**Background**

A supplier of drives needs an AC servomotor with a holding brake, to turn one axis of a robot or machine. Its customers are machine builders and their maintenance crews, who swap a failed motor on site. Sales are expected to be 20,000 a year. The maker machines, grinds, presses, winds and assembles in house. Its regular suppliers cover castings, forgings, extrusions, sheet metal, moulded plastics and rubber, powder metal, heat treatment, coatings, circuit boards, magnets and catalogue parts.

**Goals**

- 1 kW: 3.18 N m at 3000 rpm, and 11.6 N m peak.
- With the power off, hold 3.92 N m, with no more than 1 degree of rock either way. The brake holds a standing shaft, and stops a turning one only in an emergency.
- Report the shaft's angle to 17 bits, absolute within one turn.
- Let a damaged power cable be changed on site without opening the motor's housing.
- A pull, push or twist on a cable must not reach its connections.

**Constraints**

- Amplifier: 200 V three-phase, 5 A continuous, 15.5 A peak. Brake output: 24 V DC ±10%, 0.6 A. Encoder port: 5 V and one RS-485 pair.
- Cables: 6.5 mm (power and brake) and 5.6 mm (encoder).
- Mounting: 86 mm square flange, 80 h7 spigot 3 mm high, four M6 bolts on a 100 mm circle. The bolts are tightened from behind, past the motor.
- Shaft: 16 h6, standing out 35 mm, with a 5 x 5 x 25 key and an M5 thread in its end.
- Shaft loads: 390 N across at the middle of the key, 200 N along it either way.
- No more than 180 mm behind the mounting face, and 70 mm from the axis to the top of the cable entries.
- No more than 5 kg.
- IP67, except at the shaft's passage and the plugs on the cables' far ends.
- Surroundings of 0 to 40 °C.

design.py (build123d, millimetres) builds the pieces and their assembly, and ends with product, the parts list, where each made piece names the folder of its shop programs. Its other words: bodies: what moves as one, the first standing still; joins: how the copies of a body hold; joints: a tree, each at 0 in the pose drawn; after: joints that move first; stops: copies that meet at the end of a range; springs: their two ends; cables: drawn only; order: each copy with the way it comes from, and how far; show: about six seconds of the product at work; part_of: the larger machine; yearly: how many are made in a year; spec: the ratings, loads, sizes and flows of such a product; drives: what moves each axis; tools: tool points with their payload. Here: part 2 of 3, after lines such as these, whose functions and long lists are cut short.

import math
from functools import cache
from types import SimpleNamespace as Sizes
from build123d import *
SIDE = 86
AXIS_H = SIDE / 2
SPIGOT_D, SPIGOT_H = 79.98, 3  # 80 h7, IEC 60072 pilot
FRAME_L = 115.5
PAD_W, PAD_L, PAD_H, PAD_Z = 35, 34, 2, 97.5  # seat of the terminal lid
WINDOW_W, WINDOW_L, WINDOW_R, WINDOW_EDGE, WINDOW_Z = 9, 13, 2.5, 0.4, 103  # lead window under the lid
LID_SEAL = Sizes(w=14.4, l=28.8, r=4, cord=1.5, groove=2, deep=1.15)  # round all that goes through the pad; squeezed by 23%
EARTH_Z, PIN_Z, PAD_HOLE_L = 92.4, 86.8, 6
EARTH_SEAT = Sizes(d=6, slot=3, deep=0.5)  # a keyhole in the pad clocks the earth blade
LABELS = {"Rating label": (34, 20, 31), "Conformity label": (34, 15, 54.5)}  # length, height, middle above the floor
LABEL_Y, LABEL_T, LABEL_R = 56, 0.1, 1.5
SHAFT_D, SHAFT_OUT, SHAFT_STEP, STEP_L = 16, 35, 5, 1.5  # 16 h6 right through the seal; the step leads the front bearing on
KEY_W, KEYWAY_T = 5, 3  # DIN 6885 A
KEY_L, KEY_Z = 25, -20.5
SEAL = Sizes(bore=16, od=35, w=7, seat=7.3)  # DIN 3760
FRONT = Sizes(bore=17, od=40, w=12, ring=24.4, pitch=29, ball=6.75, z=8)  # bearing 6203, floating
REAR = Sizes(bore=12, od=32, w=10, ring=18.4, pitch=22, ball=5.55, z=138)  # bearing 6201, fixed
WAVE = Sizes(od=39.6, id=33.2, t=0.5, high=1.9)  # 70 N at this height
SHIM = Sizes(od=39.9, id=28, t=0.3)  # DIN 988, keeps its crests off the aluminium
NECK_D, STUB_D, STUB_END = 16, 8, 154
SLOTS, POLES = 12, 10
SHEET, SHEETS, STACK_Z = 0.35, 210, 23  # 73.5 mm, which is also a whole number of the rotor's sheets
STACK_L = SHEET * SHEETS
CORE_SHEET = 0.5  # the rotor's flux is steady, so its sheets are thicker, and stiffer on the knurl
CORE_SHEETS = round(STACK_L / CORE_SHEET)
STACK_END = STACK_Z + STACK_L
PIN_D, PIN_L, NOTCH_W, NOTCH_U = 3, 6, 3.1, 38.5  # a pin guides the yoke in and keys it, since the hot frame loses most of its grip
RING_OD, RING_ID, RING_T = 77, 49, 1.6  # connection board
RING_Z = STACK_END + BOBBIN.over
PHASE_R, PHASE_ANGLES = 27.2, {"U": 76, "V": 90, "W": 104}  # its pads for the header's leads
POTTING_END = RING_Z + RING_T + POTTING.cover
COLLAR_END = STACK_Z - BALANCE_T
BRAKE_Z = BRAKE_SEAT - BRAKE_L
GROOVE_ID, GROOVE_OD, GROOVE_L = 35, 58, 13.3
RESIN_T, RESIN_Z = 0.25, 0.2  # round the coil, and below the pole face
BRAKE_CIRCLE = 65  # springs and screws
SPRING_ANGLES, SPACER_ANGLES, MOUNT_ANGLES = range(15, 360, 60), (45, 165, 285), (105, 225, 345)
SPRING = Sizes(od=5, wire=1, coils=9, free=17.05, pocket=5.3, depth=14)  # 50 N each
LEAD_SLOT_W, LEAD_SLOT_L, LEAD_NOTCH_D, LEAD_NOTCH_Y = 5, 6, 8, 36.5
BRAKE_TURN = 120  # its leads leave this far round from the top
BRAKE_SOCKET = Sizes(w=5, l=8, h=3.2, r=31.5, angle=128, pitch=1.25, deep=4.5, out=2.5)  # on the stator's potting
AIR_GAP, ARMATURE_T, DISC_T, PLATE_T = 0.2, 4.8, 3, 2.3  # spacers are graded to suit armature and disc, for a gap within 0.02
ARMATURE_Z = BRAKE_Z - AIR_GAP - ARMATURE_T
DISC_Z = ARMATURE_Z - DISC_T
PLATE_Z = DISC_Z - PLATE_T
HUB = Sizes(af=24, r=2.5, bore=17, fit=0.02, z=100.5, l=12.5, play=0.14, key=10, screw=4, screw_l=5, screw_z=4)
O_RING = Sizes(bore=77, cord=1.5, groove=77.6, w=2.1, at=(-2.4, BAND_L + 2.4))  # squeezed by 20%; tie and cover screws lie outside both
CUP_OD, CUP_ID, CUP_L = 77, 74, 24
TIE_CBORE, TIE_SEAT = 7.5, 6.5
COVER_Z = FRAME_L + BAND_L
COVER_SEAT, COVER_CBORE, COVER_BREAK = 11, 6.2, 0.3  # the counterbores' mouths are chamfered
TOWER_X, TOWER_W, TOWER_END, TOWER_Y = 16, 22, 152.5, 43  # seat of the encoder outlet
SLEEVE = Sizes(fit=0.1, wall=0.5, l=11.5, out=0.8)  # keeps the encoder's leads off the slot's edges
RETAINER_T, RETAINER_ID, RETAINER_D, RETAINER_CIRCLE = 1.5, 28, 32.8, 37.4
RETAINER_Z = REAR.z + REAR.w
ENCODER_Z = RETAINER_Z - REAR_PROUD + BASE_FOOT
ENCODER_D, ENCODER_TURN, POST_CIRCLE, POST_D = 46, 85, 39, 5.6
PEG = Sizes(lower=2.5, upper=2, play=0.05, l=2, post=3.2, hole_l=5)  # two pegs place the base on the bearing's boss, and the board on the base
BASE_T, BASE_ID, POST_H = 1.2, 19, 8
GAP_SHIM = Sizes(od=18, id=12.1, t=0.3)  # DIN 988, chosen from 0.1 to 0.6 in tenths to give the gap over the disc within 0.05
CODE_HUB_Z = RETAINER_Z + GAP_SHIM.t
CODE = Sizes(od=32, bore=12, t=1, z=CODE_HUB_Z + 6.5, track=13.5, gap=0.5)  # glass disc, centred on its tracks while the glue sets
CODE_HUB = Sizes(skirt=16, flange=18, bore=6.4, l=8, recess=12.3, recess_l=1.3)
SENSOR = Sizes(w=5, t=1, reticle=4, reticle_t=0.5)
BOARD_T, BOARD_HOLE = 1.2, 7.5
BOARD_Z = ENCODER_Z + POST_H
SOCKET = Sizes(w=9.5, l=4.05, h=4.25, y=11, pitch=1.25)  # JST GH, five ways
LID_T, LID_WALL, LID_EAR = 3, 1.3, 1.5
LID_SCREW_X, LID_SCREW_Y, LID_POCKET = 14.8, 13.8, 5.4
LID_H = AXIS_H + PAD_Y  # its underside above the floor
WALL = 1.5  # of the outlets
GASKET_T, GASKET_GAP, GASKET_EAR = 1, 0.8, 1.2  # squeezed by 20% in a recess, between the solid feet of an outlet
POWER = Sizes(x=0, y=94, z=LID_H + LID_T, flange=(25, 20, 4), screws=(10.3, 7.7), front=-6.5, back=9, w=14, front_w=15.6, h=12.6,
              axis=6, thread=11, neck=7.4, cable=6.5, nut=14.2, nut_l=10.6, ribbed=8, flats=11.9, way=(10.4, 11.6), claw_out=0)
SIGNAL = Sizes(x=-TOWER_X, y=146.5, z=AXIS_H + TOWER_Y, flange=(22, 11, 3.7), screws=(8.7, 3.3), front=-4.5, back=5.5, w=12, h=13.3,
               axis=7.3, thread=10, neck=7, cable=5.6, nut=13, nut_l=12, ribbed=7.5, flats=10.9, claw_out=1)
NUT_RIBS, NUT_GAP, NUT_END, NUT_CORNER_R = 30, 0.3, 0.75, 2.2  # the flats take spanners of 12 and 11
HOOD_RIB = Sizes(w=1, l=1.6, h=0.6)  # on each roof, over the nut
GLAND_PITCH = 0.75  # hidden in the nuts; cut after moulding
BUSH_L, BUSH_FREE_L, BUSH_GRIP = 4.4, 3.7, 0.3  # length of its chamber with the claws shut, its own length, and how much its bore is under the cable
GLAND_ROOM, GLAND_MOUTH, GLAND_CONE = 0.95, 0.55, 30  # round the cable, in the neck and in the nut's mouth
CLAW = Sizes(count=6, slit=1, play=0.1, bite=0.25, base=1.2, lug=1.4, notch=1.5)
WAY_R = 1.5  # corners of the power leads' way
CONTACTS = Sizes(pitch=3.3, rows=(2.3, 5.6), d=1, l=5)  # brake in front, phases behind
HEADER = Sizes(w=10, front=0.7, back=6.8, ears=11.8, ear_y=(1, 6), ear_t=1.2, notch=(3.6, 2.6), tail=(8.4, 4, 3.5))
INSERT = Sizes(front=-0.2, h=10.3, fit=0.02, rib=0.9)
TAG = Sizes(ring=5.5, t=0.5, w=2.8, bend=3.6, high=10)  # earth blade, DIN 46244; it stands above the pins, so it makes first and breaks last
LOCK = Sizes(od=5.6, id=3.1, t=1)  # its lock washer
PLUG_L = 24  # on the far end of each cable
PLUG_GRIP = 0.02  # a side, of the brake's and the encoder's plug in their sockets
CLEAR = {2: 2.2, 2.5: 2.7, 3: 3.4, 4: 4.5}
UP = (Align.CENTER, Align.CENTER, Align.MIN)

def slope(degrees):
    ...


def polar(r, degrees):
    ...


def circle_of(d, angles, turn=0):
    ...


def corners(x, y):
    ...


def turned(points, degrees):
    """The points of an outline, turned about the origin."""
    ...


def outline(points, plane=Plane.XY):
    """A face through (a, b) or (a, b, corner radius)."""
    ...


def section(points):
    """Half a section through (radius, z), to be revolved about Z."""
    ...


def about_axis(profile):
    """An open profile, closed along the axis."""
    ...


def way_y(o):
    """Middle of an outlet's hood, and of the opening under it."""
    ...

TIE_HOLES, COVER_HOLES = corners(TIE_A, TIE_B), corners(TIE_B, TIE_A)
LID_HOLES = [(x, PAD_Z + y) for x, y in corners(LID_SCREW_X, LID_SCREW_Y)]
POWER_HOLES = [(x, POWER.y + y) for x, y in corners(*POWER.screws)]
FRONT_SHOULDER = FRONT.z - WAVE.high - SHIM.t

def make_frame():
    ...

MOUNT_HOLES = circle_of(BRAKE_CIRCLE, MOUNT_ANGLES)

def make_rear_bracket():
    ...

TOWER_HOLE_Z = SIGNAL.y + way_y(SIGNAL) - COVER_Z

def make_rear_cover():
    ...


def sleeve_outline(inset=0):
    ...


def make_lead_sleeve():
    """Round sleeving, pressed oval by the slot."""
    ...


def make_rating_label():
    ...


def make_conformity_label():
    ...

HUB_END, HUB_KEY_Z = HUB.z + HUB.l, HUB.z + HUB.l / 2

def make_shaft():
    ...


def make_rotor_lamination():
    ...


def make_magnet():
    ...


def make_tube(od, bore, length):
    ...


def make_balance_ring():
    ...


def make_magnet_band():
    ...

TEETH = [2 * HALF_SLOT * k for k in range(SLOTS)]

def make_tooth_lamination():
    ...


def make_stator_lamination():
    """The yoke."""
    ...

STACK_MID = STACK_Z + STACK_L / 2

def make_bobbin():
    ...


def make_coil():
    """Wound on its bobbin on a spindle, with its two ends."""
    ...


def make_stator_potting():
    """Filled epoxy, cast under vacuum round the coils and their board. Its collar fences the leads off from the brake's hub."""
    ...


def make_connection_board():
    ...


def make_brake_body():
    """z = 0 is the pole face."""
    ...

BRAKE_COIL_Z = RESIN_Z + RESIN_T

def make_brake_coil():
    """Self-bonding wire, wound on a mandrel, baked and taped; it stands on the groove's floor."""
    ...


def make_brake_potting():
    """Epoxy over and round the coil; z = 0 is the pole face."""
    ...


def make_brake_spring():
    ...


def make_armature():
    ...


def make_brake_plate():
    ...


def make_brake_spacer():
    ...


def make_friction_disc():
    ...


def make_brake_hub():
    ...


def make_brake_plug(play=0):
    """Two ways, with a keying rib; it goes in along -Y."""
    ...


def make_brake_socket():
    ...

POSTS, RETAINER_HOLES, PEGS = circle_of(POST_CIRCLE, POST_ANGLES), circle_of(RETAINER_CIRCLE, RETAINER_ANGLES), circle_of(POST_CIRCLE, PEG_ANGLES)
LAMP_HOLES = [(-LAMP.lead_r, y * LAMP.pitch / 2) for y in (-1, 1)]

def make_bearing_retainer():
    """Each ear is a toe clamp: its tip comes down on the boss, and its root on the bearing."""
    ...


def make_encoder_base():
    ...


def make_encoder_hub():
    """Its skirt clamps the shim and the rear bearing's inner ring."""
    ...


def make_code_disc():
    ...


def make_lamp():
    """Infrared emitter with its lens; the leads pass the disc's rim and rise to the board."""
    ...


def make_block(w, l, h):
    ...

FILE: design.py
def make_encoder_board():
    with BuildPart() as board:
        add(make_tube(ENCODER_D, BOARD_HOLE, BOARD_T))
        with Locations(*POSTS):
            Hole(CLEAR[2.5] / 2)
        with Locations(*LAMP_HOLES):
            Hole(0.4)
        with Locations(*PEGS):
            Hole(PEG.upper / 2)
    return board.part


def make_encoder_plug(play=0):
    """JST GH plug with its keying rib; it goes in along -Y."""
    with BuildPart() as plug:
        with Locations((0, SOCKET.y + 1.35, 0.7 - play)):
            Box(SOCKET.w - 2 + 2 * play, 5.6 + 2 * play, 2.6 + 2 * play, align=UP)
            Box(2 + 2 * play, 5.6 + 2 * play, 3 + 2 * play, align=UP)
    return plug.part


def make_encoder_socket():
    with BuildPart() as socket:
        with Locations((0, SOCKET.y)):
            Box(SOCKET.w, SOCKET.l, SOCKET.h, align=UP)
        add(make_encoder_plug(-PLUG_GRIP), mode=Mode.SUBTRACT)
    return socket.part


# ================================================================ Lid, outlets and glands

# In the lid's coordinates
LID_WAY_Y = POWER.y + way_y(POWER) - PAD_Z
LID_PASSAGES = corners(LID_SCREW_X, LID_SCREW_Y) + [(x, y - PAD_Z) for x, y in POWER_HOLES]


def lid_room():
    """The wire room under the lid and its opening to the outlet."""
    with BuildPart() as room:
        with BuildSketch():
            with Locations((0, WINDOW_Z - PAD_Z)):
                RectangleRounded(WINDOW_W, WINDOW_L, WINDOW_R)
        extrude(amount=LID_T - LID_WALL, taper=2)
        with BuildSketch():
            with Locations((0, LID_WAY_Y)):
                RectangleRounded(*POWER.way, WAY_R)
        extrude(amount=LID_T, taper=2)
        with BuildSketch():  # it holds the header down by its ears
            with Locations((0, POWER.y - PAD_Z + sum(HEADER.ear_y) / 2)):
                RectangleRounded(HEADER.ears + 0.4, HEADER.ear_y[1] - HEADER.ear_y[0] + 0.4, 0.5)
        extrude(amount=HEADER.ear_t, taper=2)
        with BuildSketch():  # pockets that keep the wall even
            with Locations(*[(x, POWER.y - PAD_Z) for x in (-12.4, 12.4)]):
                RectangleRounded(6, 9.5, 1.5)
        extrude(amount=LID_T - LID_WALL, taper=2)
    return room.part


def make_terminal_lid():
    with BuildPart() as lid:
        with BuildSketch():
            RectangleRounded(PAD_W, PAD_L, 1.5)
        extrude(amount=LID_T, taper=1.5)
        with BuildSketch(Plane.XY.offset(LID_T)):  # pockets for the screw heads
            with Locations(*corners(PAD_W / 2, PAD_L / 2)):
                RectangleRounded(2 * LID_POCKET, 2 * LID_POCKET + 1, 2)
        extrude(amount=LID_EAR - LID_T, taper=2, mode=Mode.SUBTRACT)
        with BuildSketch(Plane.XZ.offset(PAD_Z - POWER.y - POWER.front)):  # scoop under the gland nut
            with Locations((0, POWER.z + POWER.axis - LID_H)):
                Circle(POWER.nut / 2 + 0.2)
        extrude(amount=POWER.nut_l, mode=Mode.SUBTRACT)
        add(lid_room(), mode=Mode.SUBTRACT)
        with Locations(*LID_PASSAGES):
            Hole(CLEAR[2] / 2)
    return lid.part


def make_lid_seal():
    """A cord moulded to the shape of its groove; z = 0 is its middle plane."""
    with BuildSketch() as groove:
        RectangleRounded(LID_SEAL.w, LID_SEAL.l, LID_SEAL.r)
    path = groove.sketch.wire()
    with BuildPart() as seal:
        with BuildSketch(Plane(path @ 0, x_dir=(0, 0, 1), z_dir=path % 0)):
            Circle(LID_SEAL.cord / 2)
        sweep(path=path)
    return seal.part


def gasket_outline(o, back, play=0):
    """Under the hood's walls, with an ear at each side that places it."""
    half, ear = o.nut / 2 + play, 1 + play
    side = [(half, o.front), (half, -ear), (half + GASKET_EAR, -ear), (half + GASKET_EAR, ear), (half, ear), (half, back)]
    return side + [(-x, y) for x, y in side[::-1]]


def hood_room(o, grow=0):
    with BuildPart() as room:
        with BuildSketch():
            with Locations((0, way_y(o))):
                RectangleRounded(o.w - 2 * WALL + 2 * grow, o.back - o.front - 2 * WALL + 2 * grow, 1 + grow)
        extrude(amount=o.h - WALL, taper=1)
        fillet(room.faces().sort_by(Axis.Z)[-1].edges(), 0.6)
    return room.part


def outlet_room(o):
    """The hollow of an outlet, open downward, and the recess for its gasket."""
    with BuildPart() as room:
        add(hood_room(o))
        if o is POWER:  # two ribs in front of the insert
            with BuildSketch(Plane.XY.offset(o.h)):
                with Locations(*[(x * (o.w / 2 - WALL), INSERT.front - 0.7) for x in (-1, 1)]):
                    RectangleRounded(2 * INSERT.rib + 0.4, 1.4 + 2 * INSERT.fit, 0.3)
            extrude(amount=-o.h, taper=0.5, mode=Mode.SUBTRACT)
        extrude(outline(gasket_outline(o, o.flange[1] / 2 + 1, 0.35)), GASKET_GAP, dir=(0, 0, 1))
    return room.part


def neck_plane(o):
    """On the outlet's front wall, looking along the cable."""
    return Plane((0, o.front, o.axis), x_dir=(1, 0, 0), z_dir=(0, -1, 0))


def neck_bore(o):
    """The cable's way, the room for bush and claws, and the notches for their lugs."""
    r, floor = o.cable / 2, o.neck - CLAW.base - BUSH_L
    with BuildPart() as profile:
        revolve(about_axis([(r + 0.2, -WALL - 0.5), (r + 0.25, floor), (r + GLAND_ROOM - 0.06, floor), (r + GLAND_ROOM, o.neck)]), Axis.Z)
        with Locations((0, 0, o.neck - CLAW.notch)):
            Box(o.thread + 1, CLAW.lug + 0.1, CLAW.notch, align=UP)
    with BuildPart() as bore:
        with Locations(neck_plane(o)):
            add(profile.part)
    return bore.part


def flange_outline(o):
    """An outlet's foot, notched in front for the nut."""
    x, y, notch = o.flange[0] / 2, o.flange[1] / 2, o.nut / 2 + 0.3
    side = [(notch, o.front), (notch, -y), (x, -y, 2), (x, y, 2)]
    return side + [(-p[0], *p[1:]) for p in side[::-1]]


def make_outlet(o, hood):
    """Flange, threaded neck and hollow, round a hood."""
    t = o.flange[2]
    with BuildPart() as outlet:
        extrude(outline(flange_outline(o)), t, dir=(0, 0, 1), taper=1)
        add(hood)
        with Locations(neck_plane(o).offset(-0.5)):
            Cylinder(o.thread / 2, o.neck + 0.5, align=UP)
        chamfer(outlet.faces().sort_by(Axis.Y)[0].edges(), 0.5)
        add([outlet_room(o), neck_bore(o)], mode=Mode.SUBTRACT)
        with BuildSketch(Plane.XY.offset(o.h)):  # shallow panel on the roof
            with Locations((0, o.back - (3 if o is POWER else 4))):
                Rectangle(5, 1.4)
        extrude(amount=-0.25, mode=Mode.SUBTRACT)
        with BuildSketch(Plane.XY.offset(o.h - 0.5)):
            with Locations((0, o.front + 0.15)):
                Rectangle(HOOD_RIB.w, HOOD_RIB.l, align=(Align.CENTER, Align.MIN))
        extrude(amount=HOOD_RIB.h + 0.5, taper=3)
        with Locations(*corners(*o.screws)):
            Cone(CLEAR[2] / 2, CLEAR[2] / 2 + 0.05, t, align=UP, mode=Mode.SUBTRACT)
    return outlet.part


def make_power_outlet():
    o = POWER
    side = [(o.front_w / 2, o.front, 0.6), (o.front_w / 2, o.front + 6, 2), (o.w / 2, o.front + 8, 3), (o.w / 2, o.back, 0.6)]
    with BuildPart() as hood:
        extrude(outline(side + [(-x, y, r) for x, y, r in side[::-1]]), o.h, dir=(0, 0, 1), taper=0.6)
        fillet(hood.faces().sort_by(Axis.Z)[-1].edges(), 0.4)
    return make_outlet(o, hood.part)


def make_encoder_outlet():
    o = SIGNAL
    with BuildPart() as hood:
        with BuildSketch():
            with Locations((0, way_y(o))):
                Rectangle(o.w, o.back - o.front)
        extrude(amount=o.h, taper=0.6)
        fillet([e for e in hood.edges() if e.center().Z > 1 and e.center().Y > o.front + 1], 2.5)
    return make_outlet(o, hood.part)


def gasket_way(o):
    return (*o.way, WAY_R) if o is POWER else sleeve_outline()


def make_outlet_gasket(o):
    with BuildPart() as gasket:
        with BuildSketch():
            add(outline(gasket_outline(o, o.back)))
            with Locations((0, way_y(o))):
                RectangleRounded(*gasket_way(o), mode=Mode.SUBTRACT)
        extrude(amount=GASKET_T)
    return gasket.part


def make_power_gasket():
    return make_outlet_gasket(POWER)


def make_encoder_gasket():
    return make_outlet_gasket(SIGNAL)


def plain_neck(o):
    """The neck's thread runs out before the ears of the flange."""
    return o.flange[1] / 2 + o.front + 1.2


def nut_thread(o):
    return plain_neck(o), o.neck - NUT_GAP + 0.8


def nut_cone(o, room):
    """Radius and z, in the nut, where its cone leaves so much room round the cable."""
    return o.cable / 2 + room, o.nut_l - NUT_END - (room - GLAND_MOUTH) / slope(GLAND_CONE)


def nut_room(o, threaded=True):
    """Skirt, thread, the cone that shuts the claws, and the mouth."""
    (start, end), (wide, seat) = nut_thread(o), nut_cone(o, GLAND_ROOM + 0.05)
    skirt, core = o.thread / 2 + 0.15, (o.thread - GLAND_PITCH) / 2
    with BuildPart() as room:
        revolve(about_axis([(skirt + 0.05, 0), (skirt, start), (core + (seat - start) * slope(0.6), start), (core, seat), (wide, seat), nut_cone(o, GLAND_MOUTH),
                            (o.cable / 2 + GLAND_MOUTH - 0.01, o.nut_l)]), Axis.Z)
        if threaded:
            Cylinder(o.thread / 2, end, align=UP)
    return room.part


def make_gland_nut(o):
    root = o.nut / 2 - 0.4
    rib = [(root, -0.4), (o.nut / 2, -0.2), (o.nut / 2, 0.2), (root, 0.4)]
    ribs = [p for k in range(NUT_RIBS) for p in turned(rib, 360 / NUT_RIBS * k)]
    with BuildPart() as nut:
        loft([outline(ribs), outline([(x * 0.98, y * 0.98) for x, y in ribs], Plane.XY.offset(o.ribbed))], ruled=True)
        for z in (o.ribbed, o.nut_l):  # spanner flats on the nose, drafted
            less = (z - o.ribbed) * slope(1)
            with BuildSketch(Plane.XY.offset(z)):
                RegularPolygon(o.flats / 2 - less, 6, major_radius=False, rotation=15)
                fillet(vertices(), NUT_CORNER_R - less)
        loft(ruled=True)
        chamfer(nut.faces().sort_by(Axis.Z)[-1].edges(), 0.3)
        add(nut_room(o), mode=Mode.SUBTRACT)
    return nut.part


def make_power_nut():
    return make_gland_nut(POWER)


def make_encoder_nut():
    return make_gland_nut(SIGNAL)


def make_gland_bush(o):
    """Squeezed between neck and cable, it lengthens until it fills its chamber. It is drawn free; z = 0 is its middle."""
    with BuildPart() as bush:
        with BuildSketch():
            Circle(o.cable / 2 + GLAND_ROOM)
            Circle((o.cable - BUSH_GRIP) / 2, mode=Mode.SUBTRACT)
        extrude(amount=BUSH_FREE_L / 2, both=True)
    return bush.part


def make_power_bush():
    return make_gland_bush(POWER)


def make_encoder_bush():
    return make_gland_bush(SIGNAL)


def claw_profile(o):
    """Its outside and its bore, from base to tips; z = 0 is the neck's end. Along the slits the bore is one cone of over 3 degrees, on which the mould shuts."""
    r, shift = o.cable / 2, NUT_GAP - o.neck
    shoulder, throat = ((radius, z + shift) for radius, z in (nut_cone(o, GLAND_ROOM - 0.17), nut_cone(o, GLAND_MOUTH - 0.1)))
    tip = o.nut_l + shift + o.claw_out
    return ([(r + GLAND_ROOM - 0.12, -CLAW.base), shoulder, throat, (throat[0] - 0.04, tip)],
            [(r + CLAW.play + CLAW.base * slope(1), -CLAW.base), (r + CLAW.play, 0), (r - CLAW.bite, tip)])


def slit_cone(o):
    """The claw ring with its lugs and slits, before its bore."""
    with BuildPart() as cone:
        revolve(about_axis(claw_profile(o)[0]), Axis.Z)
        with BuildSketch(Plane.XY.offset(-CLAW.base)):
            Rectangle(o.thread - 1.2, CLAW.lug)
        extrude(amount=CLAW.base, taper=1)
        with BuildSketch():
            with PolarLocations(o.cable / 2 + 0.5, CLAW.count, 180 / CLAW.count):
                Rectangle(2.4, CLAW.slit)
        extrude(amount=o.nut_l, taper=-0.6, mode=Mode.SUBTRACT)
    return cone.part


def make_claw(o):
    with BuildPart() as claw:
        add(slit_cone(o))
        revolve(about_axis(claw_profile(o)[1]), Axis.Z, mode=Mode.SUBTRACT)
    return claw.part


def make_power_claw():
    return make_claw(POWER)


def make_encoder_claw():
    return make_claw(SIGNAL)


PINS = [(k * CONTACTS.pitch, y) for y, columns in zip(CONTACTS.rows, ((-1, 1), (-1, 0, 1))) for k in columns]
BLADE_Y = EARTH_Z + TAG.bend - POWER.y


def make_power_header():
    """Five pins, and a notch for the earth blade; its tail hangs in the frame's window. z = 0 is the pad."""
    h = HEADER
    with BuildPart() as header:
        with BuildSketch():
            with Locations((0, (h.front + h.back) / 2)):
                RectangleRounded(h.w, h.back - h.front, WAY_R)
        extrude(amount=LID_T)
        with Locations((0, sum(h.ear_y) / 2)):
            Box(h.ears, h.ear_y[1] - h.ear_y[0], h.ear_t, align=UP)
        with BuildSketch():
            with Locations((0, (h.tail[1] + h.back) / 2)):
                RectangleRounded(h.tail[0], h.back - h.tail[1], 1)
        extrude(amount=-h.tail[2])
        Box(h.notch[0], 2 * h.notch[1], LID_T, align=UP, mode=Mode.SUBTRACT)
        with Locations(*[(x, y, LID_T) for x, y in PINS]):
            Cylinder(CONTACTS.d / 2, CONTACTS.l, align=UP)
        chamfer(header.edges().group_by(Axis.Z)[-1], 0.3)
    return header.part


def make_power_insert():
    """Six sockets, crimped on the cores, which enter from the front; the earth blade keys it. z = 0 is the outlet's foot."""
    with BuildPart() as insert:
        with BuildSketch(Plane.XY.offset(GASKET_T)):
            with Locations((0, INSERT.front)):
                Rectangle(POWER.w, POWER.back, align=(Align.CENTER, Align.MIN))
        extrude(amount=INSERT.h - GASKET_T)
        add(hood_room(POWER, INSERT.fit), mode=Mode.INTERSECT)
        with BuildSketch():
            with Locations((0, (HEADER.front + HEADER.back) / 2)):
                RectangleRounded(HEADER.w, HEADER.back - HEADER.front, WAY_R)
        extrude(amount=GASKET_T)
        with Locations(Plane.YX):
            with Locations(*[(y, x) for x, y in PINS]):
                CounterSinkHole(CONTACTS.d / 2, CONTACTS.d / 2 + 0.4, CONTACTS.l + 0.5, 90)
        with BuildSketch():
            with Locations((0, BLADE_Y)):
                Rectangle(TAG.w + 0.2, TAG.t)
        extrude(amount=TAG.high - LID_T, mode=Mode.SUBTRACT)
        with BuildSketch():
            with Locations((0, BLADE_Y)):
                Rectangle(TAG.w + 1, TAG.t + 0.8)
        extrude(amount=0.4, taper=44, mode=Mode.SUBTRACT)
    return insert.part


# ================================================================ Standard parts

HEADS = {"ISO4762": {3: (5.5, 3, 2.5), 4: (7, 4, 3)}, "ISO7380": {3: (5.7, 1.65, 2)}, "ISO10642": {3: (6.72, 1.86, 2)}, "ISO7045": {2: (4, 1.6, 2.1), 2.5: (5, 2.1, 2.8)}}


def make_screw(standard, d, length):
    head, high, drive = HEADS[standard][d]
    r, tip = head / 2, 0.12 * d
    crown = {"ISO4762": [(d / 2, 0), (r, 0), (r, 0.9 * high), (r - 0.1 * high, high)], "ISO10642": [(d / 2, -high), (r, 0)],
             "ISO7380": [(d / 2, 0), (r, 0), (r, 0.15 * high), (0.75 * r, 0.7 * high), (0.45 * r, high)], "ISO7045": [(d / 2, 0), (r, 0), (r, high, 0.6 * high)]}[standard]
    with BuildPart() as screw:
        revolve(about_axis([(d / 2 - tip, -length), (d / 2, tip - length), *crown]), Axis.Z)
        with BuildSketch(Plane.XY.offset(crown[-1][1])):
            if standard == "ISO7045":
                Rectangle(drive, drive / 4)
                Rectangle(drive / 4, drive)
            else:
                RegularPolygon(drive / 2, 6, major_radius=False)
        extrude(amount=-0.55 * high, mode=Mode.SUBTRACT)
    return screw.part


def make_set_screw():
    r = HUB.screw / 2
    with BuildPart() as screw:
        revolve(about_axis([(r - 0.45, -HUB.screw_l), (r, 0.45 - HUB.screw_l), (r, 0)]), Axis.Z)
        with BuildSketch():
            RegularPolygon(1, 6, major_radius=False)
        extrude(amount=-2, mode=Mode.SUBTRACT)
    return screw.part


def make_dowel():
    with BuildPart() as pin:
        Cylinder(PIN_D / 2, PIN_L, align=UP)
        chamfer(pin.edges().filter_by(GeomType.CIRCLE), 0.3)
    return pin.part


def make_lock_washer():
    """DIN 7980, pressed flat."""
    with BuildPart() as washer:
        add(make_tube(LOCK.od, LOCK.id, LOCK.t))
        with Locations(Location((LOCK.od / 2, 0, LOCK.t / 2), (30, 0, 0))):
            Box(LOCK.od / 2, 0.2, 4 * LOCK.t, mode=Mode.SUBTRACT)
    return washer.part


def make_inner_ring(b):
    with BuildPart() as ring:
        add(make_tube(b.ring, b.bore, b.w))
        chamfer(ring.edges().filter_by(GeomType.CIRCLE).sort_by(SortBy.RADIUS)[:2], 0.6)
        with Locations((0, 0, b.w / 2)):
            Torus(b.pitch / 2, b.ball / 2 + 0.02, mode=Mode.SUBTRACT)
    return ring.part


def make_outer_ring(b):
    """With the balls and seals, which lie below its faces."""
    r, shield, bore = b.od / 2, b.od / 2 - 3, b.ring / 2 + 0.05
    with BuildPart() as ring:
        revolve(section([(bore, 0.3), (shield, 0.3), (shield, 0), (r, 0, 0.6), (r, b.w, 0.6), (shield, b.w), (shield, b.w - 0.3), (bore, b.w - 0.3)]), Axis.Z)
        with Locations((0, 0, b.w / 2)):  # the row of balls
            Torus(b.pitch / 2, b.ball / 2)
    return ring.part


def make_wave_washer():
    def rim(radius):
        wave = (WAVE.high - WAVE.t) / 2
        return Edge.make_spline([(*polar(radius, a), wave + polar(wave, 3 * a)[0]) for a in range(0, 360, 10)], periodic=True)

    with BuildPart() as washer:
        extrude(Face.make_surface_from_curves(rim(WAVE.id / 2), rim(WAVE.od / 2)), amount=WAVE.t, dir=(0, 0, 1))
    return washer.part


def make_shaft_seal():
    """Its open side faces the machine's oil; z = 0 is that side."""
    r, out, w = SEAL.bore / 2, SEAL.od / 2, SEAL.w
    with BuildPart() as seal:
        revolve(section([(out - 0.4, 0), (out, 0.7), (out, w - 0.5), (out - 0.5, w), (r + 1.5, w), (r + 1.4, w - 2), (r, 2), (r + 1.2, 0.8), (r + 2.1, 0.8, 0.4), (r + 2.4, 2), (r + 2.4, 4.5),
                         (r + 5, 4.5), (r + 5, 1.5, 0.5), (out - 2.5, 1.5), (out - 2.2, 0, 0.5)]), Axis.Z)
        with Locations((0, 0, 2.2)):
            Torus(r + 2.6, 0.5)  # garter spring
    return seal.part


def make_key(length):
    with BuildPart() as key:
        with BuildSketch():
            SlotOverall(length, KEY_W)
        extrude(amount=KEY_W)
        chamfer(key.edges().filter_by(Plane.XY), 0.3)
    return key.part


def make_o_ring():
    with BuildPart() as ring:
        Torus((O_RING.bore + O_RING.cord) / 2, O_RING.cord / 2)
    return ring.part


def make_earth_tag():
    """Its tail is bent up, and is the plug's earth blade."""
    with BuildPart() as tag:
        with BuildSketch():
            Circle(TAG.ring / 2)
            Rectangle(TAG.bend + TAG.t / 2, TAG.w, align=(Align.MIN, Align.CENTER))
            Circle(1.6, mode=Mode.SUBTRACT)
        extrude(amount=TAG.t)
        with BuildSketch(Plane.YZ.offset(TAG.bend)):
            Rectangle(TAG.w, TAG.high, align=(Align.CENTER, Align.MIN))
            chamfer(vertices().group_by(Axis.Y)[-1], 0.6)
        extrude(amount=TAG.t / 2, both=True)
    return tag.part


def make_cable_plug(across, high, grid):
    """Keyed plug; the cable enters at y = 0."""
    w, h = across * grid + 1.6, high * grid + 1.6
    with BuildPart() as plug:
        with BuildSketch(Plane.XZ):
            with Locations((0, h / 2)):
                RectangleRounded(w, h, 1)
        extrude(amount=-PLUG_L)
        with BuildSketch(Plane.XZ.offset(-PLUG_L)):
            with Locations((0, h / 2)):
                with GridLocations(grid, grid, across, high):
                    Circle(grid / 2 - 0.5)
        extrude(amount=10, mode=Mode.SUBTRACT)
        with Locations((0, PLUG_L - 6, h)):  # latch, which keys it
            Box(3.5, 9, 2, align=UP)
    return plug.part


# ================================================================ Places

MOTOR = Plane((0, 0, AXIS_H), x_dir=(-1, 0, 0), z_dir=(0, 1, 0)).location
FLIP = Rot(180, 0, 0)
POWER_PLUG_AT, SIGNAL_PLUG_AT = (2, 201.5, 0), (27, 213.5, 0)


def on_axis(z, turn=0, at=(0, 0)):
    return MOTOR * Pos(*at, z) * Rot(0, 0, turn)


def in_encoder(z, at=(0, 0)):
    return on_axis(z, ENCODER_TURN) * Pos(*at, 0)


def at_outlet(o, x=0, y=0, z=0):
    return Pos(o.x + x, o.y + y, o.z + z)


def on_neck(o, out):
    return at_outlet(o) * neck_plane(o).offset(out).location


def in_keyway(d, z):
    return Pos(0, z, AXIS_H + d / 2 - KEYWAY_T) * Rot(0, 0, 90)


def on_side(name):
    return Plane((-SIDE / 2, LABEL_Y, LABELS[name][2]), x_dir=(0, -1, 0), z_dir=(-1, 0, 0)).location


EARTH = Pos(0, EARTH_Z, LID_H - EARTH_SEAT.deep) * Rot(0, 0, 90)
BRAKE_LEAD = on_axis(POTTING_END, BRAKE_SOCKET.angle) * Pos(BRAKE_SOCKET.r, 0, 0)

if __name__ == "__main__":
    stator_sheet, rotor_sheet, magnet, balance_ring = make_stator_lamination(), make_rotor_lamination(), make_magnet(), make_balance_ring()
    tooth_sheet, bobbin, coil = make_tooth_lamination(), make_bobbin(), make_coil()
    spring, spacer, o_ring = make_brake_spring(), make_brake_spacer(), make_o_ring()
    tie_screw, cover_screw, plate_screw, mount_screw = make_screw("ISO4762", 4, 16), make_screw("ISO4762", 3, 16), make_screw("ISO7380", 3, 16), make_screw("ISO10642", 3, 8)
    retainer_screw, encoder_screw = make_screw("ISO7045", 2.5, 6), make_screw("ISO7045", 2.5, 16)
    lid_screw, power_screw, signal_screw = make_screw("ISO7045", 2, 5), make_screw("ISO7045", 2, 10), make_screw("ISO7045", 2, 8)
    assembly = Compound(children=[
        on_axis(0) * make_frame(),  # Frame-1
        on_axis(FRAME_L) * make_rear_bracket(),  # Rear bracket-1
        on_axis(COVER_Z) * make_rear_cover(),  # Rear cover-1
        on_axis(0) * make_shaft(),  # Shaft-1
        in_keyway(SHAFT_D, KEY_Z) * make_key(KEY_L),  # Output key-1
        on_axis(-SPIGOT_H) * make_shaft_seal(),  # Shaft seal-1
        on_side("Rating label") * make_rating_label(),  # Rating label-1
        on_side("Conformity label") * make_conformity_label(),  # Conformity label-1
        Pos(0, PAD_Z, LID_H) * make_terminal_lid(),  # Terminal lid-1
        Pos(0, PAD_Z, LID_H - LID_SEAL.deep / 2) * make_lid_seal(),  # Lid seal-1
        *[Pos(x, y, LID_H + LID_EAR) * lid_screw for x, y in LID_HOLES],  # Lid screw
        at_outlet(POWER) * make_power_outlet(),  # Power outlet-1
        at_outlet(POWER) * make_power_gasket(),  # Power gasket-1
        on_neck(POWER, NUT_GAP) * make_power_nut(),  # Power gland nut-1
        on_neck(POWER, POWER.neck - CLAW.base - BUSH_FREE_L / 2) * make_power_bush(),  # Power gland bush-1
        on_neck(POWER, POWER.neck) * make_power_claw(),  # Power gland claw-1
        at_outlet(POWER) * make_power_insert(),  # Power insert-1
        at_outlet(POWER, z=-LID_T) * make_power_header(),  # Power header-1
        *[at_outlet(POWER, x, y, POWER.flange[2]) * power_screw for x, y in corners(*POWER.screws)],  # Power outlet screw
        at_outlet(SIGNAL, y=way_y(SIGNAL), z=SLEEVE.out - SLEEVE.l) * make_lead_sleeve(),  # Lead sleeve-1
        at_outlet(SIGNAL) * make_encoder_outlet(),  # Encoder outlet-1
        at_outlet(SIGNAL) * make_encoder_gasket(),  # Encoder gasket-1
        on_neck(SIGNAL, NUT_GAP) * make_encoder_nut(),  # Encoder gland nut-1
        on_neck(SIGNAL, SIGNAL.neck - CLAW.base - BUSH_FREE_L / 2) * make_encoder_bush(),  # Encoder gland bush-1
        on_neck(SIGNAL, SIGNAL.neck) * make_encoder_claw(),  # Encoder gland claw-1
        *[at_outlet(SIGNAL, x, y, SIGNAL.flange[2]) * signal_screw for x, y in corners(*SIGNAL.screws)],  # Encoder outlet screw
        *[on_axis(STACK_Z + SHEET * k) * stator_sheet for k in range(SHEETS)],  # Stator lamination
        Pos(0, PIN_Z, AXIS_H + NOTCH_U) * make_dowel(),  # Stator pin-1
        *[on_axis(STACK_Z + SHEET * k) * tooth_sheet for k in range(SHEETS)],  # Tooth lamination
        *[on_axis(STACK_MID, a) * bobbin for a in TEETH],  # Bobbin
        *[on_axis(STACK_MID, a) * coil for a in TEETH],  # Stator coil
        on_axis(0) * make_stator_potting(),  # Stator potting-1
        on_axis(RING_Z) * make_connection_board(),  # Connection board-1
        *[on_axis(STACK_Z + CORE_SHEET * k) * rotor_sheet for k in range(CORE_SHEETS)],  # Rotor lamination
        *[on_axis(STACK_Z, 360 / POLES * k) * magnet for k in range(POLES)],  # Rotor magnet
        on_axis(STACK_Z) * make_magnet_band(),  # Magnet band-1
        *[on_axis(z) * balance_ring for z in (COLLAR_END, STACK_END)],  # Balance ring
        on_axis(FRONT_SHOULDER) * make_tube(SHIM.od, SHIM.id, SHIM.t),  # Shim ring-1
        on_axis(FRONT_SHOULDER + SHIM.t) * make_wave_washer(),  # Wave washer-1
        on_axis(FRONT.z) * make_inner_ring(FRONT),  # Front bearing inner ring-1
        on_axis(FRONT.z) * make_outer_ring(FRONT),  # Front bearing outer ring-1
        on_axis(REAR.z) * make_inner_ring(REAR),  # Rear bearing inner ring-1
        on_axis(REAR.z) * make_outer_ring(REAR),  # Rear bearing outer ring-1
        in_keyway(HUB.bore, HUB_KEY_Z) * make_key(HUB.key),  # Hub key-1
        on_axis(HUB.z) * make_brake_hub(),  # Brake hub-1
        on_axis(HUB.z + HUB.screw_z, at=((HUB.bore + HUB.fit) / 2 + HUB.screw_l, 0)) * Rot(0, 90, 0) * make_set_screw(),  # Hub set screw-1
        on_axis(DISC_Z) * make_friction_disc(),  # Friction disc-1
        on_axis(PLATE_Z, BRAKE_TURN) * make_brake_plate(),  # Brake plate-1
        on_axis(ARMATURE_Z, BRAKE_TURN) * make_armature(),  # Brake armature-1
        on_axis(BRAKE_Z, BRAKE_TURN) * make_brake_body(),  # Brake body-1
        on_axis(BRAKE_Z + BRAKE_COIL_Z) * make_brake_coil(),  # Brake coil-1
        on_axis(BRAKE_Z, BRAKE_TURN) * make_brake_potting(),  # Brake potting-1
        BRAKE_LEAD * make_brake_socket(),  # Brake socket-1
        BRAKE_LEAD * make_brake_plug(),  # Brake lead plug-1
        *[on_axis(BRAKE_Z - AIR_GAP, at=p) * spring for p in circle_of(BRAKE_CIRCLE, SPRING_ANGLES)],  # Brake spring
        *[on_axis(DISC_Z, at=p) * spacer for p in circle_of(BRAKE_CIRCLE, SPACER_ANGLES)],  # Brake spacer
        *[on_axis(PLATE_Z, at=p) * FLIP * plate_screw for p in circle_of(BRAKE_CIRCLE, SPACER_ANGLES)],  # Brake plate screw
        *[on_axis(FRAME_L + CUP_L, at=p) * mount_screw for p in MOUNT_HOLES],  # Brake mount screw
        *[on_axis(FRAME_L + z) * o_ring for z in O_RING.at],  # Bracket O-ring
        *[on_axis(FRAME_L + TIE_SEAT, at=p) * tie_screw for p in TIE_HOLES],  # Bracket screw
        in_encoder(RETAINER_Z) * make_bearing_retainer(),  # Bearing retainer-1
        *[in_encoder(RETAINER_Z + RETAINER_T, p) * retainer_screw for p in RETAINER_HOLES],  # Retainer screw
        in_encoder(ENCODER_Z) * make_encoder_base(),  # Encoder base-1
        in_encoder(ENCODER_Z + BASE_T, (-CODE.track, 0)) * make_lamp(),  # Encoder lamp-1
        on_axis(RETAINER_Z) * make_tube(GAP_SHIM.od, GAP_SHIM.id, GAP_SHIM.t),  # Encoder shim-1
        on_axis(CODE_HUB_Z) * make_encoder_hub(),  # Encoder hub-1
        on_axis(CODE.z) * make_code_disc(),  # Code disc-1
        on_axis(CODE_HUB_Z + CODE_HUB.l) * make_screw("ISO4762", 3, 10),  # Encoder hub screw-1

        in_encoder(CODE.z + CODE.t + CODE.gap, (-CODE.track, 0)) * make_block(SENSOR.reticle, SENSOR.reticle, SENSOR.reticle_t),  # Reticle-1
        in_encoder(BOARD_Z - SENSOR.t, (-CODE.track, 0)) * make_block(SENSOR.w, SENSOR.w, SENSOR.t),  # Photo sensor-1
        in_encoder(BOARD_Z) * make_encoder_board(),  # Encoder board-1
        in_encoder(BOARD_Z + BOARD_T) * make_encoder_socket(),  # Encoder socket-1
        in_encoder(BOARD_Z + BOARD_T) * make_encoder_plug(),  # Encoder lead plug-1
        *[in_encoder(BOARD_Z + BOARD_T, p) * encoder_screw for p in POSTS],  # Encoder screw
        *[on_axis(COVER_Z + COVER_SEAT, at=p) * cover_screw for p in COVER_HOLES],  # Cover screw
        EARTH * make_earth_tag(),  # Earth tag-1
        EARTH * Pos(0, 0, TAG.t) * make_lock_washer(),  # Earth lock washer-1
        EARTH * Pos(0, 0, TAG.t + LOCK.t) * make_screw("ISO7380", 3, 5),  # Earth screw-1
        Pos(POWER_PLUG_AT) * make_cable_plug(3, 2, 6.35),  # Power cable plug-1
        Pos(SIGNAL_PLUG_AT) * make_cable_plug(3, 3, 4.14),  # Encoder cable plug-1
    ])


# ================================================================ Product

def copies(name, count, first=1):
    return [f"{name}-{k}" for k in range(first, first + count)]


def made(material, finish, **more):
    return {"material": material, "finish": finish, **more}


def bought(name, material, finish, grams, **more):
    return {"bought": name, "material": material, "finish": finish, "grams": grams, **more}


def screw(name, finish="zinc steel"):
    return {"bought": name, "finish": finish}


def gland_thread(o, male):
    ends = [[0, o.front - y, o.axis] for y in (plain_neck(o), o.neck)] if male else [[0, 0, z] for z in nut_thread(o)]
    return [{"male": male, "d": o.thread, "pitch": GLAND_PITCH, "from": ends[0], "to": ends[1]}]


def cable(d, finish, points, start, end, straight=1):
    """A smooth run through the points, which leaves and arrives in the given directions; its first points lie in line."""
    points = [Vector(p) for p in points]
    ways = [Vector(start), *((b - a).normalized() + (c - b).normalized() for a, b, c in zip(points, points[1:], points[2:])), Vector(end)]
    ways[:straight] = [Vector(start)] * straight
    return {"d": d, "finish": finish, "through": [["housing", list(p), list(w.normalized())] for p, w in zip(points, ways)]}


def put(names, way, travel):
    return {"put": [names] if isinstance(names, str) else names, "from": way, "travel": travel}


def in_place(names, how):
    return {"put": [names] if isinstance(names, str) else names, "in_place": how}


FORE, AFT, ABOVE, BELOW, LEFT = [0, -1, 0], [0, 1, 0], [0, 0, 1], [0, 0, -1], [-1, 0, 0]
YOKE_SHEETS, TOOTH_SHEETS, ROTOR_SHEETS = copies("Stator lamination", SHEETS), copies("Tooth lamination", SHEETS), copies("Rotor lamination", CORE_SHEETS)
BOBBINS, COILS, MAGNETS = copies("Bobbin", SLOTS), copies("Stator coil", SLOTS), copies("Rotor magnet", POLES)
RINGS = copies("Balance ring", 2)
BLACK, RUBBER = "#17191a plastic", "black rubber"

# Where each cable's jacket ends in its outlet, and its run to the plug behind the motor
POWER_END, SIGNAL_END = ((o.x, o.y + o.front, o.z + o.axis) for o in (POWER, SIGNAL))
POWER_RUN = [(-3, 70, 96.5), (-10, 67, 95), (-20, 66.5, 92), (-32, 69.5, 88), (-43, 75.5, 80), (-52, 86.5, 70), (-59, 105.5, 56), (-59, 125.5, 42), (-52, 139.5, 31), (-41, 148.5, 26), (-25, 158.5, 14), (-6, 178.5, 7.5)]
SIGNAL_RUN = [(-19, 123.5, 93), (-27, 119.5, 92.5), (-38, 119.5, 90), (-48, 124.5, 82), (-55, 132.5, 70), (-57, 142.5, 54), (-54, 151.5, 40), (-46, 158.5, 29), (-35, 164.5, 22), (-16, 171.5, 20), (3, 174.5, 38),
              (-16, 175.5, 59), (-37, 175.5, 40), (-25, 180.5, 19), (-2, 186.5, 14), (20, 197.5, 8)]
PHASE_D, BRAKE_WIRE_D, SIGNAL_WIRE_D = 1.6, 1.2, 0.8  # 0.75, 0.3 and 0.14 mm2
BRAKE_LEAD_D = 1  # inside the motor: AWG 26 in ETFE for 300 V, the largest wire that the crimp contacts of a 1.25 grid take
SIGNAL_CORES = {1: "red", 2: "black", 3: "brown", 4: "blue", 5: "grey"}  # by the socket's pins: 5 V, 0 V, the pair's plus and minus, the shield's drain


def outer_cable(o, end, run, plug, high):
    mouth = (end[0], o.y + o.front - o.nut_l - NUT_GAP, end[2])
    return cable(o.cable, "#2b2f31 rubber", [end, mouth, *run, (plug[0], plug[1], high)], FORE, AFT, 2)


def power_core(d, colour, x, z):
    """From the jacket straight into the insert."""
    return cable(d, f"{colour} plastic", [(x, POWER_END[1], POWER_END[2] + z), (1.2 * x, POWER.y + INSERT.front, POWER_END[2] + z)], AFT, AFT)


def round_axis(r, degrees, z):
    return on_axis(z, at=polar(r, degrees)).position


LEAD_Y, LEAD_H, LEAD_ROOM_Y = POWER.y + HEADER.back, LID_H - HEADER.tail[2] / 2, (POTTING_END + PLATE_Z) / 2  # where the header's leads leave it, and the middle of their room


def phase_wire(phase, x, colour):
    """From the header, through the window, to its pad on the connection board."""
    pad = round_axis(PHASE_R, PHASE_ANGLES[phase], RING_Z + RING_T)
    return cable(PHASE_D, colour, [(x, LEAD_Y, LEAD_H), (x, LEAD_Y + 4.2, LEAD_H - 1.7), (x + 0.1 * (pad.X - x), LEAD_ROOM_Y + 0.6, LEAD_H - 6),
                                   (x + 0.65 * (pad.X - x), LEAD_ROOM_Y + 0.5, pad.Z + 4), pad], AFT, (0, -0.9, -0.4))


def brake_feed(x, side):
    """From the header, through the window, to the brake's socket."""
    end, along = (BRAKE_LEAD * Pos(side * BRAKE_SOCKET.pitch / 2, -BRAKE_SOCKET.l / 2, 1.4)).position, BRAKE_LEAD.y_axis.direction
    return cable(BRAKE_LEAD_D, "yellow plastic", [(x, LEAD_Y, LEAD_H), (x, LEAD_Y + 3.9, LEAD_H - 1.5), (x + 1.2, LEAD_ROOM_Y + 0.2, LEAD_H - 5.2 + side / 2),
                                                  round_axis(34.2 + 0.7 * side, 106, LEAD_ROOM_Y), end], AFT, along)


def brake_lead(side):
    """From its plug along the potting, outside the collar, through the notches of plate and armature, and down the slot to the coil."""
    s, notch, r = BRAKE_SOCKET, 90 + BRAKE_TURN, LEAD_NOTCH_Y - 2 + 0.65 * side
    start = (BRAKE_LEAD * Pos(side * s.pitch / 2, s.l / 2 + s.out, 1.4)).position
    loop = [round_axis(s.r + 0.65 * side + out, angle, POTTING_END + 1.15) for angle, out in ((154, 0.3), (170, 0.5), (186, 1.4), (notch - 8, 2.7))]
    down = [round_axis(radius, notch + turn * side, z) for radius, turn, z in ((r, 0, PLATE_Z + 1.3), (r - 0.65 * side, 1.1, BRAKE_Z - 5), (r - 0.65 * side, 1.1, BRAKE_Z - 0.5),
                                                                               (LEAD_NOTCH_Y - 3.4, 1.2, BRAKE_Z + 2.9), (GROOVE_OD / 2 - RESIN_T, 1.4, BRAKE_Z + 4.3))]
    return cable(BRAKE_LEAD_D, "yellow plastic", [start, *loop, *down], BRAKE_LEAD.y_axis.direction, round_axis(0, 0, 0) - round_axis(1, notch, 0))


def signal_wire(pin, colour):
    """Down the cover's tower, a third of the way round the encoder, which is the slack for lifting the cover, and into the plug."""
    k = 3 - pin  # ways from the socket's middle; pin 1 lies toward the board's +X
    side, dx, dz = k * SOCKET.pitch, 0.5 * (-1) ** k, 0.55 * k
    level, rim, lane = BOARD_Z + BOARD_T + 2, ENCODER_D / 2 + 1, COVER_Z + TOWER_HOLE_Z + 0.9 * k
    entry = on_axis(lane, at=(TOWER_X - 2.5, 27)).position
    loop = [on_axis(lane + 1.2 * n, at=polar(rim + 0.2, 76 + 16 * n)).position for n in range(6)]
    up, over, plug = (in_encoder(z, (side, r)).position for z, r in ((level - 2.5, rim), (level, rim - 3), (level, SOCKET.y + 4.15)))
    x, y, z = SIGNAL_END
    sleeve = [(x + dx, SIGNAL.y + way_y(SIGNAL) + dz, SIGNAL.z + SLEEVE.out - deep) for deep in (3.3, SLEEVE.l - 2.7)]
    return cable(SIGNAL_WIRE_D, colour, [(x + dx, y, z + dz), (x + dx, y + 4 + dz * 0.8, z + dz * 0.6 - 1.8), *sleeve, entry, *loop, up, over, plug], AFT, plug - over)


product = {
    "name": "AC servomotor with holding brake, 1 kW, 86 mm flange",
    "yearly": 20000,
    "part_of": "servo axis of a robot or machine",
    "pieces": {
        "Frame": made("aluminium A356", "#16191a paint"),  # poured by gravity, since its lobes are too thick for a pressure die
        "Rear bracket": made("aluminium A380", "aluminium"),
        "Rear cover": made("aluminium A380", "#16191a paint"),
        "Shaft": made("steel C45", "bright steel"),
        "Stator lamination": made("electrical steel M270-35A", "grey steel"),
        "Tooth lamination": made("electrical steel M270-35A", "grey steel"),
        "Rotor lamination": made("electrical steel M400-50A", "grey steel"),
        "Balance ring": made("brass C260", "brass"),
        "Bobbin": made("PPS-GF40", "#e6dfc8 plastic"),
        "Connection board": made("FR4", "green"),
        "Brake body": made("mild steel S235", "blackened steel"),
        "Brake spring": made("spring steel", "steel"),
        "Brake armature": made("mild steel S235", "grey steel"),  # its friction face and the plate's are ground and left unplated
        "Brake plate": made("mild steel S235", "grey steel"),
        "Brake spacer": made("cold-heading steel C10C", "grey steel"),
        "Friction disc": made("bakelite", "#4a3b2c plastic"),  # a resin-bonded lining for holding brakes, static friction 0.4 on dry steel
        "Brake hub": made("sintered steel", "steel"),
        "Bearing retainer": made("steel DC01", "zinc steel"),
        "Encoder base": made("PPS-GF40", BLACK),
        "Encoder hub": made("aluminium 6061-T6", "aluminium"),
        "Encoder board": made("FR4", "green"),
        "Terminal lid": made("PBT-GF30 V0", BLACK),
        "Power outlet": made("PBT-GF30 V0", BLACK, threads=gland_thread(POWER, True)),
        "Encoder outlet": made("PBT-GF30 V0", BLACK, threads=gland_thread(SIGNAL, True)),
        "Power gland nut": made("PA6-GF30", BLACK, threads=gland_thread(POWER, False)),
        "Encoder gland nut": made("PA6-GF30", BLACK, threads=gland_thread(SIGNAL, False)),
        "Power gland claw": made("PA6", BLACK),
        "Encoder gland claw": made("PA6", "#3a3d3f plastic"),
        "Power gland bush": made("rubber NBR", RUBBER),
        "Encoder gland bush": made("rubber NBR", RUBBER),
        "Lid seal": made("rubber NBR", RUBBER),
        "Power gasket": made("rubber NBR", RUBBER),
        "Encoder gasket": made("rubber NBR", RUBBER),
        "Rating label": made("PET", "#c9cdd0 plastic"),
        "Conformity label": made("PET", "#c9cdd0 plastic"),
        # Wire, resin and tape are bought; the maker winds and pours these pieces from them
        "Stator coil": bought("enamelled copper wire 0.75, grade 2, class F, motor winding of 33 turns, 4.6 A", "copper", "copper", 23.2),
        "Stator potting": bought("filled epoxy potting resin, class F", "epoxy", "#30302c plastic", 54),
        "Brake coil": bought("enamelled copper wire 0.28, class F, brake coil of 1300 turns, 53 ohm, 24 V 10.8 W", "copper", "copper", 105),
        "Brake potting": bought("epoxy potting resin, class F", "epoxy", "#30302c plastic", 2.3),
        "Magnet band": bought("glass tape with epoxy, three layers", "glass fibre", "#cfc690 plastic", 5.8),
        "Rotor magnet": bought("sintered NdFeB loaf magnet N42SH 73.5 x 11.4 x 3.2", "neodymium", "nickel", 18.6),
        # Both bearings are sealed, and greased for life
        "Front bearing inner ring": {"bought": "BEARING 6203"},
        "Front bearing outer ring": {"bought": "BEARING 6203"},
        "Rear bearing inner ring": {"bought": "BEARING 6201"},
        "Rear bearing outer ring": {"bought": "BEARING 6201"},
        "Wave washer": bought("wave spring washer for bearing 6203, 39.6 x 33.2 x 0.5, 70 N", "spring steel", "bright steel", 1.436, flexible=True),
        "Shim ring": bought("shim ring 28 x 40 x 0.3, steel, DIN 988", "steel", "bright steel", 1.5),
        "Encoder shim": bought("shim ring 12 x 18 x 0.3, steel, DIN 988", "steel", "bright steel", 0.3),
        "Shaft seal": bought("rotary shaft seal 16 x 35 x 7, type A, fkm", "rubber FKM", RUBBER, 10),  # its lip runs hotter than nitrile bears
        "Stator pin": {"bought": "ISO2338 3x6"},
        "Bracket O-ring": {"bought": "ORING 77x1.5"},
        "Output key": bought("parallel key DIN6885 A 5 x 5 x 25, steel C45", "steel C45", "blackened steel", 4.7),
        "Hub key": bought("parallel key DIN6885 A 5 x 5 x 10, steel C45", "steel C45", "bright steel", 1.7),
        "Code disc": bought("glass encoder disc 32 x 12 x 1, chrome, three nonius tracks", "glass", "clear", 1.7),
        "Reticle": bought("glass encoder reticle 4 x 4 x 0.5, chrome", "glass", "clear", 0.02),
        "Photo sensor": bought("photodiode array 5 x 5, three sine and cosine pairs, 3.3 V 10 mA", "epoxy", "black plastic", 0.1),
        "Encoder lamp": bought("infrared LED 850 nm with collimating lens, 20 mA", "epoxy", "clear", 0.2),
        "Encoder socket": bought("board socket JST SM05B-GHS-TB, 5 ways, 1 A", "PA6", "white plastic", 0.2),
        "Encoder lead plug": bought("crimp plug JST GHR-05V-S, 5 ways, 1 A", "PA6", "white plastic", 0.1),
        "Power cable plug": bought("keyed cable plug, 6 ways, 6.35 grid, 600 V 19 A", "PA6", "white plastic", 7),
        "Encoder cable plug": bought("keyed cable plug, 9 ways, 4.14 grid, 600 V 9 A", "PA6", "white plastic", 5),
        "Power header": bought("motor power header with leads, 5 pins, 3.3 grid, 250 V 8 A, 20 A peak", "PBT", "black plastic", 0.9),
        "Power insert": bought("motor power socket insert with crimp contacts, 5 ways and earth, 3.3 grid, 250 V 8 A, 20 A peak", "PBT", "black plastic", 1.3),
        "Brake socket": bought("keyed wire-to-wire socket, 2 ways, 1.25 grid, 125 V 1 A", "PA6", "white plastic", 0.15),
        "Brake lead plug": bought("keyed crimp plug, 2 ways, 1.25 grid, 125 V 1 A", "PA6", "white plastic", 0.08),
        "Lead sleeve": bought("silicone insulating sleeving 7 x 0.5, cut to 11.5", "silicone", "white rubber", 0.16),
        "Earth tag": bought("earth terminal tab 2.8 x 0.5, DIN 46244, for an M3 screw, bent up 90 deg", "brass, tinned", "tin", 0.2),
        "Earth lock washer": bought("spring lock washer M3, DIN 7980, square section, 3.1 x 5.6 x 1", "zinc steel", "zinc steel", 0.1),
        "Earth screw": screw("ISO7380 M3x5"),
        # All other screws go in with medium threadlocker, which no join names
        "Hub set screw": screw("ISO4026 M4x5", "blackened steel"),
        "Bracket screw": screw("ISO4762 M4x16"),
        "Cover screw": screw("ISO4762 M3x16", "blackened steel"),
        "Brake plate screw": screw("ISO7380 M3x16"),
        "Brake mount screw": screw("ISO10642 M3x8"),
        "Retainer screw": screw("ISO7045 M2.5x6"),
        "Encoder screw": screw("ISO7045 M2.5x16"),
        "Encoder hub screw": screw("ISO4762 M3x10"),
        "Lid screw": screw("ISO7045 M2x5", "blackened steel"),
        "Power outlet screw": screw("ISO7045 M2x10", "blackened steel"),
        "Encoder outlet screw": screw("ISO7045 M2x8", "blackened steel"),
    },
    "bodies": {
        "housing": ["Frame-1"],
        "rotor": ["Shaft-1", "Output key-1", *ROTOR_SHEETS, *MAGNETS, "Magnet band-1", *RINGS, "Front bearing inner ring-1", "Rear bearing inner ring-1",
                  "Hub key-1", "Brake hub-1", "Hub set screw-1", "Encoder shim-1", "Encoder hub-1", "Code disc-1", "Encoder hub screw-1",
                  "Friction disc-1"],  # it also floats a tenth along its hub when the brake is open
        "armature": ["Brake armature-1"],
    },
    "joins": [
        # Each of the three packs is stacked in line in its die, and baked into one block by its bonding varnish
        *[[a, b, "glue"] for pack in (YOKE_SHEETS, TOOTH_SHEETS, ROTOR_SHEETS) for a, b in zip(pack, pack[1:])],
        *[[teeth, yoke, "press"] for teeth, yoke in zip(TOOTH_SHEETS, YOKE_SHEETS)],
        *[[sheet, "Frame-1", "press"] for sheet in YOKE_SHEETS],  # the frame is shrunk on
        ["Stator pin-1", "Frame-1", "press"],
        *[[sheet, "Shaft-1", "press"] for sheet in ROTOR_SHEETS + RINGS],
        *[[coil, bobbin, "tie"] for coil, bobbin in zip(COILS, BOBBINS)],
        *[[coil, "Connection board-1", "solder"] for coil in COILS],
        *[["Stator potting-1", copy, "glue"] for copy in (*COILS, *BOBBINS, "Connection board-1", YOKE_SHEETS[0], YOKE_SHEETS[-1], TOOTH_SHEETS[0], TOOTH_SHEETS[-1], "Brake socket-1")],
        *[[magnet, copy, "glue"] for magnet in MAGNETS for copy in (*RINGS, ROTOR_SHEETS[CORE_SHEETS // 2])],
        *[["Magnet band-1", magnet, "glue"] for magnet in MAGNETS],
        ["Front bearing inner ring-1", "Shaft-1", "press"], ["Rear bearing inner ring-1", "Shaft-1", "press"],
        ["Output key-1", "Shaft-1", "press"], ["Hub key-1", "Shaft-1", "press"], ["Brake hub-1", "Shaft-1", "press"],
        ["Shaft seal-1", "Frame-1", "press"],
        ["Brake potting-1", "Brake body-1", "glue"], ["Brake potting-1", "Brake coil-1", "glue"],
        ["Code disc-1", "Encoder hub-1", "glue"], ["Encoder lamp-1", "Encoder base-1", "glue"], ["Encoder lamp-1", "Encoder board-1", "solder"],
        ["Reticle-1", "Photo sensor-1", "glue"], ["Photo sensor-1", "Encoder board-1", "solder"], ["Encoder socket-1", "Encoder board-1", "solder"],
        ["Encoder lead plug-1", "Encoder socket-1", "press"], ["Brake lead plug-1", "Brake socket-1", "press"],
        ["Power insert-1", "Power outlet-1", "press"],
        ["Lead sleeve-1", "Rear cover-1", "press"],
        *[[f"{lead} gland bush-1", f"{lead} outlet-1", "press"] for lead in ("Power", "Encoder")],
        ["Rating label-1", "Frame-1", "glue"], ["Conformity label-1", "Frame-1", "glue"],
    ],
    "joints": [
        {"name": "shaft", "type": "hinge", "on": "housing", "moves": "rotor", "at": [0, 0, AXIS_H], "axis": FORE, "after": {"brake": AIR_GAP}},
        # The springs close it and the brake coil opens it; the coil is no axis, so it isn't among the drives
        {"name": "brake", "type": "slide", "on": "housing", "moves": "armature", "at": [0, ARMATURE_Z, AXIS_H], "axis": AFT, "range": [0, AIR_GAP]},
    ],
    "stops": [{"joint": "brake", "at": 0, "between": ["Brake armature-1", "Friction disc-1"]}, {"joint": "brake", "at": AIR_GAP, "between": ["Brake armature-1", "Brake body-1"]}],
    "springs": [{"copy": f"Brake spring-{k + 1}", "from": ["housing", [-x, BRAKE_Z + SPRING.depth, AXIS_H + y]], "to": ["armature", [-x, BRAKE_Z - AIR_GAP, AXIS_H + y]]}
                for k, (x, y) in enumerate(circle_of(BRAKE_CIRCLE, SPRING_ANGLES))],
    "drives": [
        {"joint": "shaft", "by": ["Stator coil-1", "Rotor magnet-1"], "rated": 3.18, "peak": 11.6, "speed": 18000, "brake": True},  # 3000 rpm, direct
    ],
    "tools": [{"on": "Shaft-1", "at": [0, KEY_Z, AXIS_H], "payload_kg": 39}],
    # Supply rails, all from the amplifier in its cabinet:
    #   U, V, W: 200 V three-phase, fused in the cabinet, 4.6 A rated, 15.5 A peak; power cable, insert, header, connection board, twelve coils in star
    #   earth: power cable, insert, and a blade with a locked screw of its own on the frame; bracket and cover lie on it metal to metal
    #   brake: 24 V DC, 0.45 A, from the switched brake output, which has the varistor, and which the stop circuit cuts with the phases;
    #     power cable, insert, header, keyed socket and plug, brake coil
    #   encoder: 5 V DC, 0.1 A, and one RS-485 pair with its shield; encoder cable, keyed plug, encoder board, which feeds lamp and sensor.
    #     It is the single-turn kind, without a battery: the amplifier counts the turns, and homes the axis
    "cables": [
        outer_cable(POWER, POWER_END, POWER_RUN, POWER_PLUG_AT, 7),
        outer_cable(SIGNAL, SIGNAL_END, SIGNAL_RUN, SIGNAL_PLUG_AT, 7),
        power_core(PHASE_D, "red", -1.7, -0.8), power_core(PHASE_D, "white", 0, -1.7), power_core(PHASE_D, "black", 1.7, -0.8), power_core(PHASE_D, "green", 0, 1.6),
        power_core(BRAKE_WIRE_D, "yellow", -1.7, 1), power_core(BRAKE_WIRE_D, "yellow", 1.7, 1),
        phase_wire("U", -3.2, "red plastic"), phase_wire("V", -1.5, "white plastic"), phase_wire("W", 0.2, "black plastic"),
        brake_feed(1.8, -1), brake_feed(3.1, 1), brake_lead(-1), brake_lead(1),
        *[signal_wire(pin, f"{colour} plastic") for pin, colour in SIGNAL_CORES.items()],
    ],
    "order": [
        *[{"group": name, "steps": [{"put": pack[:1]}, *[put(sheet, AFT, 2) for sheet in pack[1:]]]}
          for name, pack in (("yoke", YOKE_SHEETS), ("teeth", TOOTH_SHEETS), ("rotor pack", ROTOR_SHEETS))],
        *[{"group": f"coil {k}", "steps": [{"put": [bobbin]}, in_place(coil, "wound")]} for k, (bobbin, coil) in enumerate(zip(BOBBINS, COILS), 1)],
        {"group": "stator", "steps": [
            {"put": ["@teeth"]}, *[put(f"@coil {k}", list(on_axis(0, a).x_axis.direction), 15) for k, a in enumerate(TEETH, 1)],
            put("@yoke", FORE, STACK_L + 10), put("Connection board-1", AFT, 10), in_place("Stator potting-1", "poured")]},
        {"group": "rotor", "steps": [
            {"put": ["Shaft-1"]}, put(RINGS[0], AFT, STUB_END - STACK_Z + 5), put("@rotor pack", AFT, STUB_END - STACK_Z + 5),
            put(MAGNETS, AFT, STUB_END - STACK_Z + 5), put(RINGS[1], AFT, STUB_END - STACK_END + 5), in_place("Magnet band-1", "wound"),
            put(["Front bearing inner ring-1", "Front bearing outer ring-1"], FORE, 60), put("Hub key-1", ABOVE, 20), put("Brake hub-1", AFT, 60), put("Hub set screw-1", LEFT, 15)]},
        # The brake is closed on a dummy hub, so that its springs hold the disc centred and clocked
        {"group": "brake", "steps": [
            {"put": ["Brake body-1"]}, put("Brake coil-1", FORE, 20), in_place("Brake potting-1", "poured"), put(copies("Brake spring", 6), FORE, 20),
            put(copies("Brake spacer", 3), FORE, 20), put("Brake armature-1", FORE, 20), put("Friction disc-1", FORE, 20), put("Brake plate-1", FORE, 20),
            put(copies("Brake plate screw", 3), FORE, 25)]},
        {"group": "bracket", "steps": [
            {"put": ["Rear bracket-1"]}, put("@brake", FORE, 35), put(copies("Brake mount screw", 3), AFT, 25), put("Bracket O-ring-1", FORE, 15), put("Bracket O-ring-2", AFT, 25)]},
        # The disc goes onto the hub on the bench, in plain view and away from the stator's pull; the coil is switched on once the nose has entered
        {"group": "rotor unit", "steps": [
            {"put": ["@rotor"]}, put("@bracket", AFT, 55), put(["Rear bearing inner ring-1", "Rear bearing outer ring-1"], AFT, 25),
            put("Bearing retainer-1", AFT, 15), put(copies("Retainer screw", 3), AFT, 15)]},
        {"group": "encoder base", "steps": [{"put": ["Encoder base-1"]}, put("Encoder lamp-1", AFT, 15)]},
        {"group": "code disc", "steps": [{"put": ["Encoder hub-1"]}, put("Code disc-1", AFT, 10)]},
        {"group": "encoder board", "steps": [
            {"put": ["Encoder board-1"]}, put("Encoder socket-1", AFT, 10), put("Photo sensor-1", FORE, 10), put("Reticle-1", FORE, 10)]},
        # Each cable's stripped end goes in from outside, through nut, claws, bush and neck, and its cores out of the open foot, where their contacts are loaded.
        # The cable is drawn back, the nut tightened, and the harness tested; cables have no step
        *[{"group": f"{lead} outlet", "steps": [
            {"put": [f"{lead} outlet-1"]}, *inserts, put(f"{lead} gland bush-1", FORE, 10), put(f"{lead} gland claw-1", FORE, 10), put(f"{lead} gland nut-1", FORE, 15)]}
          for lead, inserts in (("Power", [put("Power insert-1", BELOW, 15)]), ("Encoder", []))],
        {"group": "cover", "steps": [
            {"put": ["Rear cover-1"]}, put("Lead sleeve-1", ABOVE, 15), put("Encoder gasket-1", ABOVE, 15), put("@Encoder outlet", ABOVE, 15), put(copies("Encoder outlet screw", 4), ABOVE, 25)]},
        {"put": ["Frame-1"]},
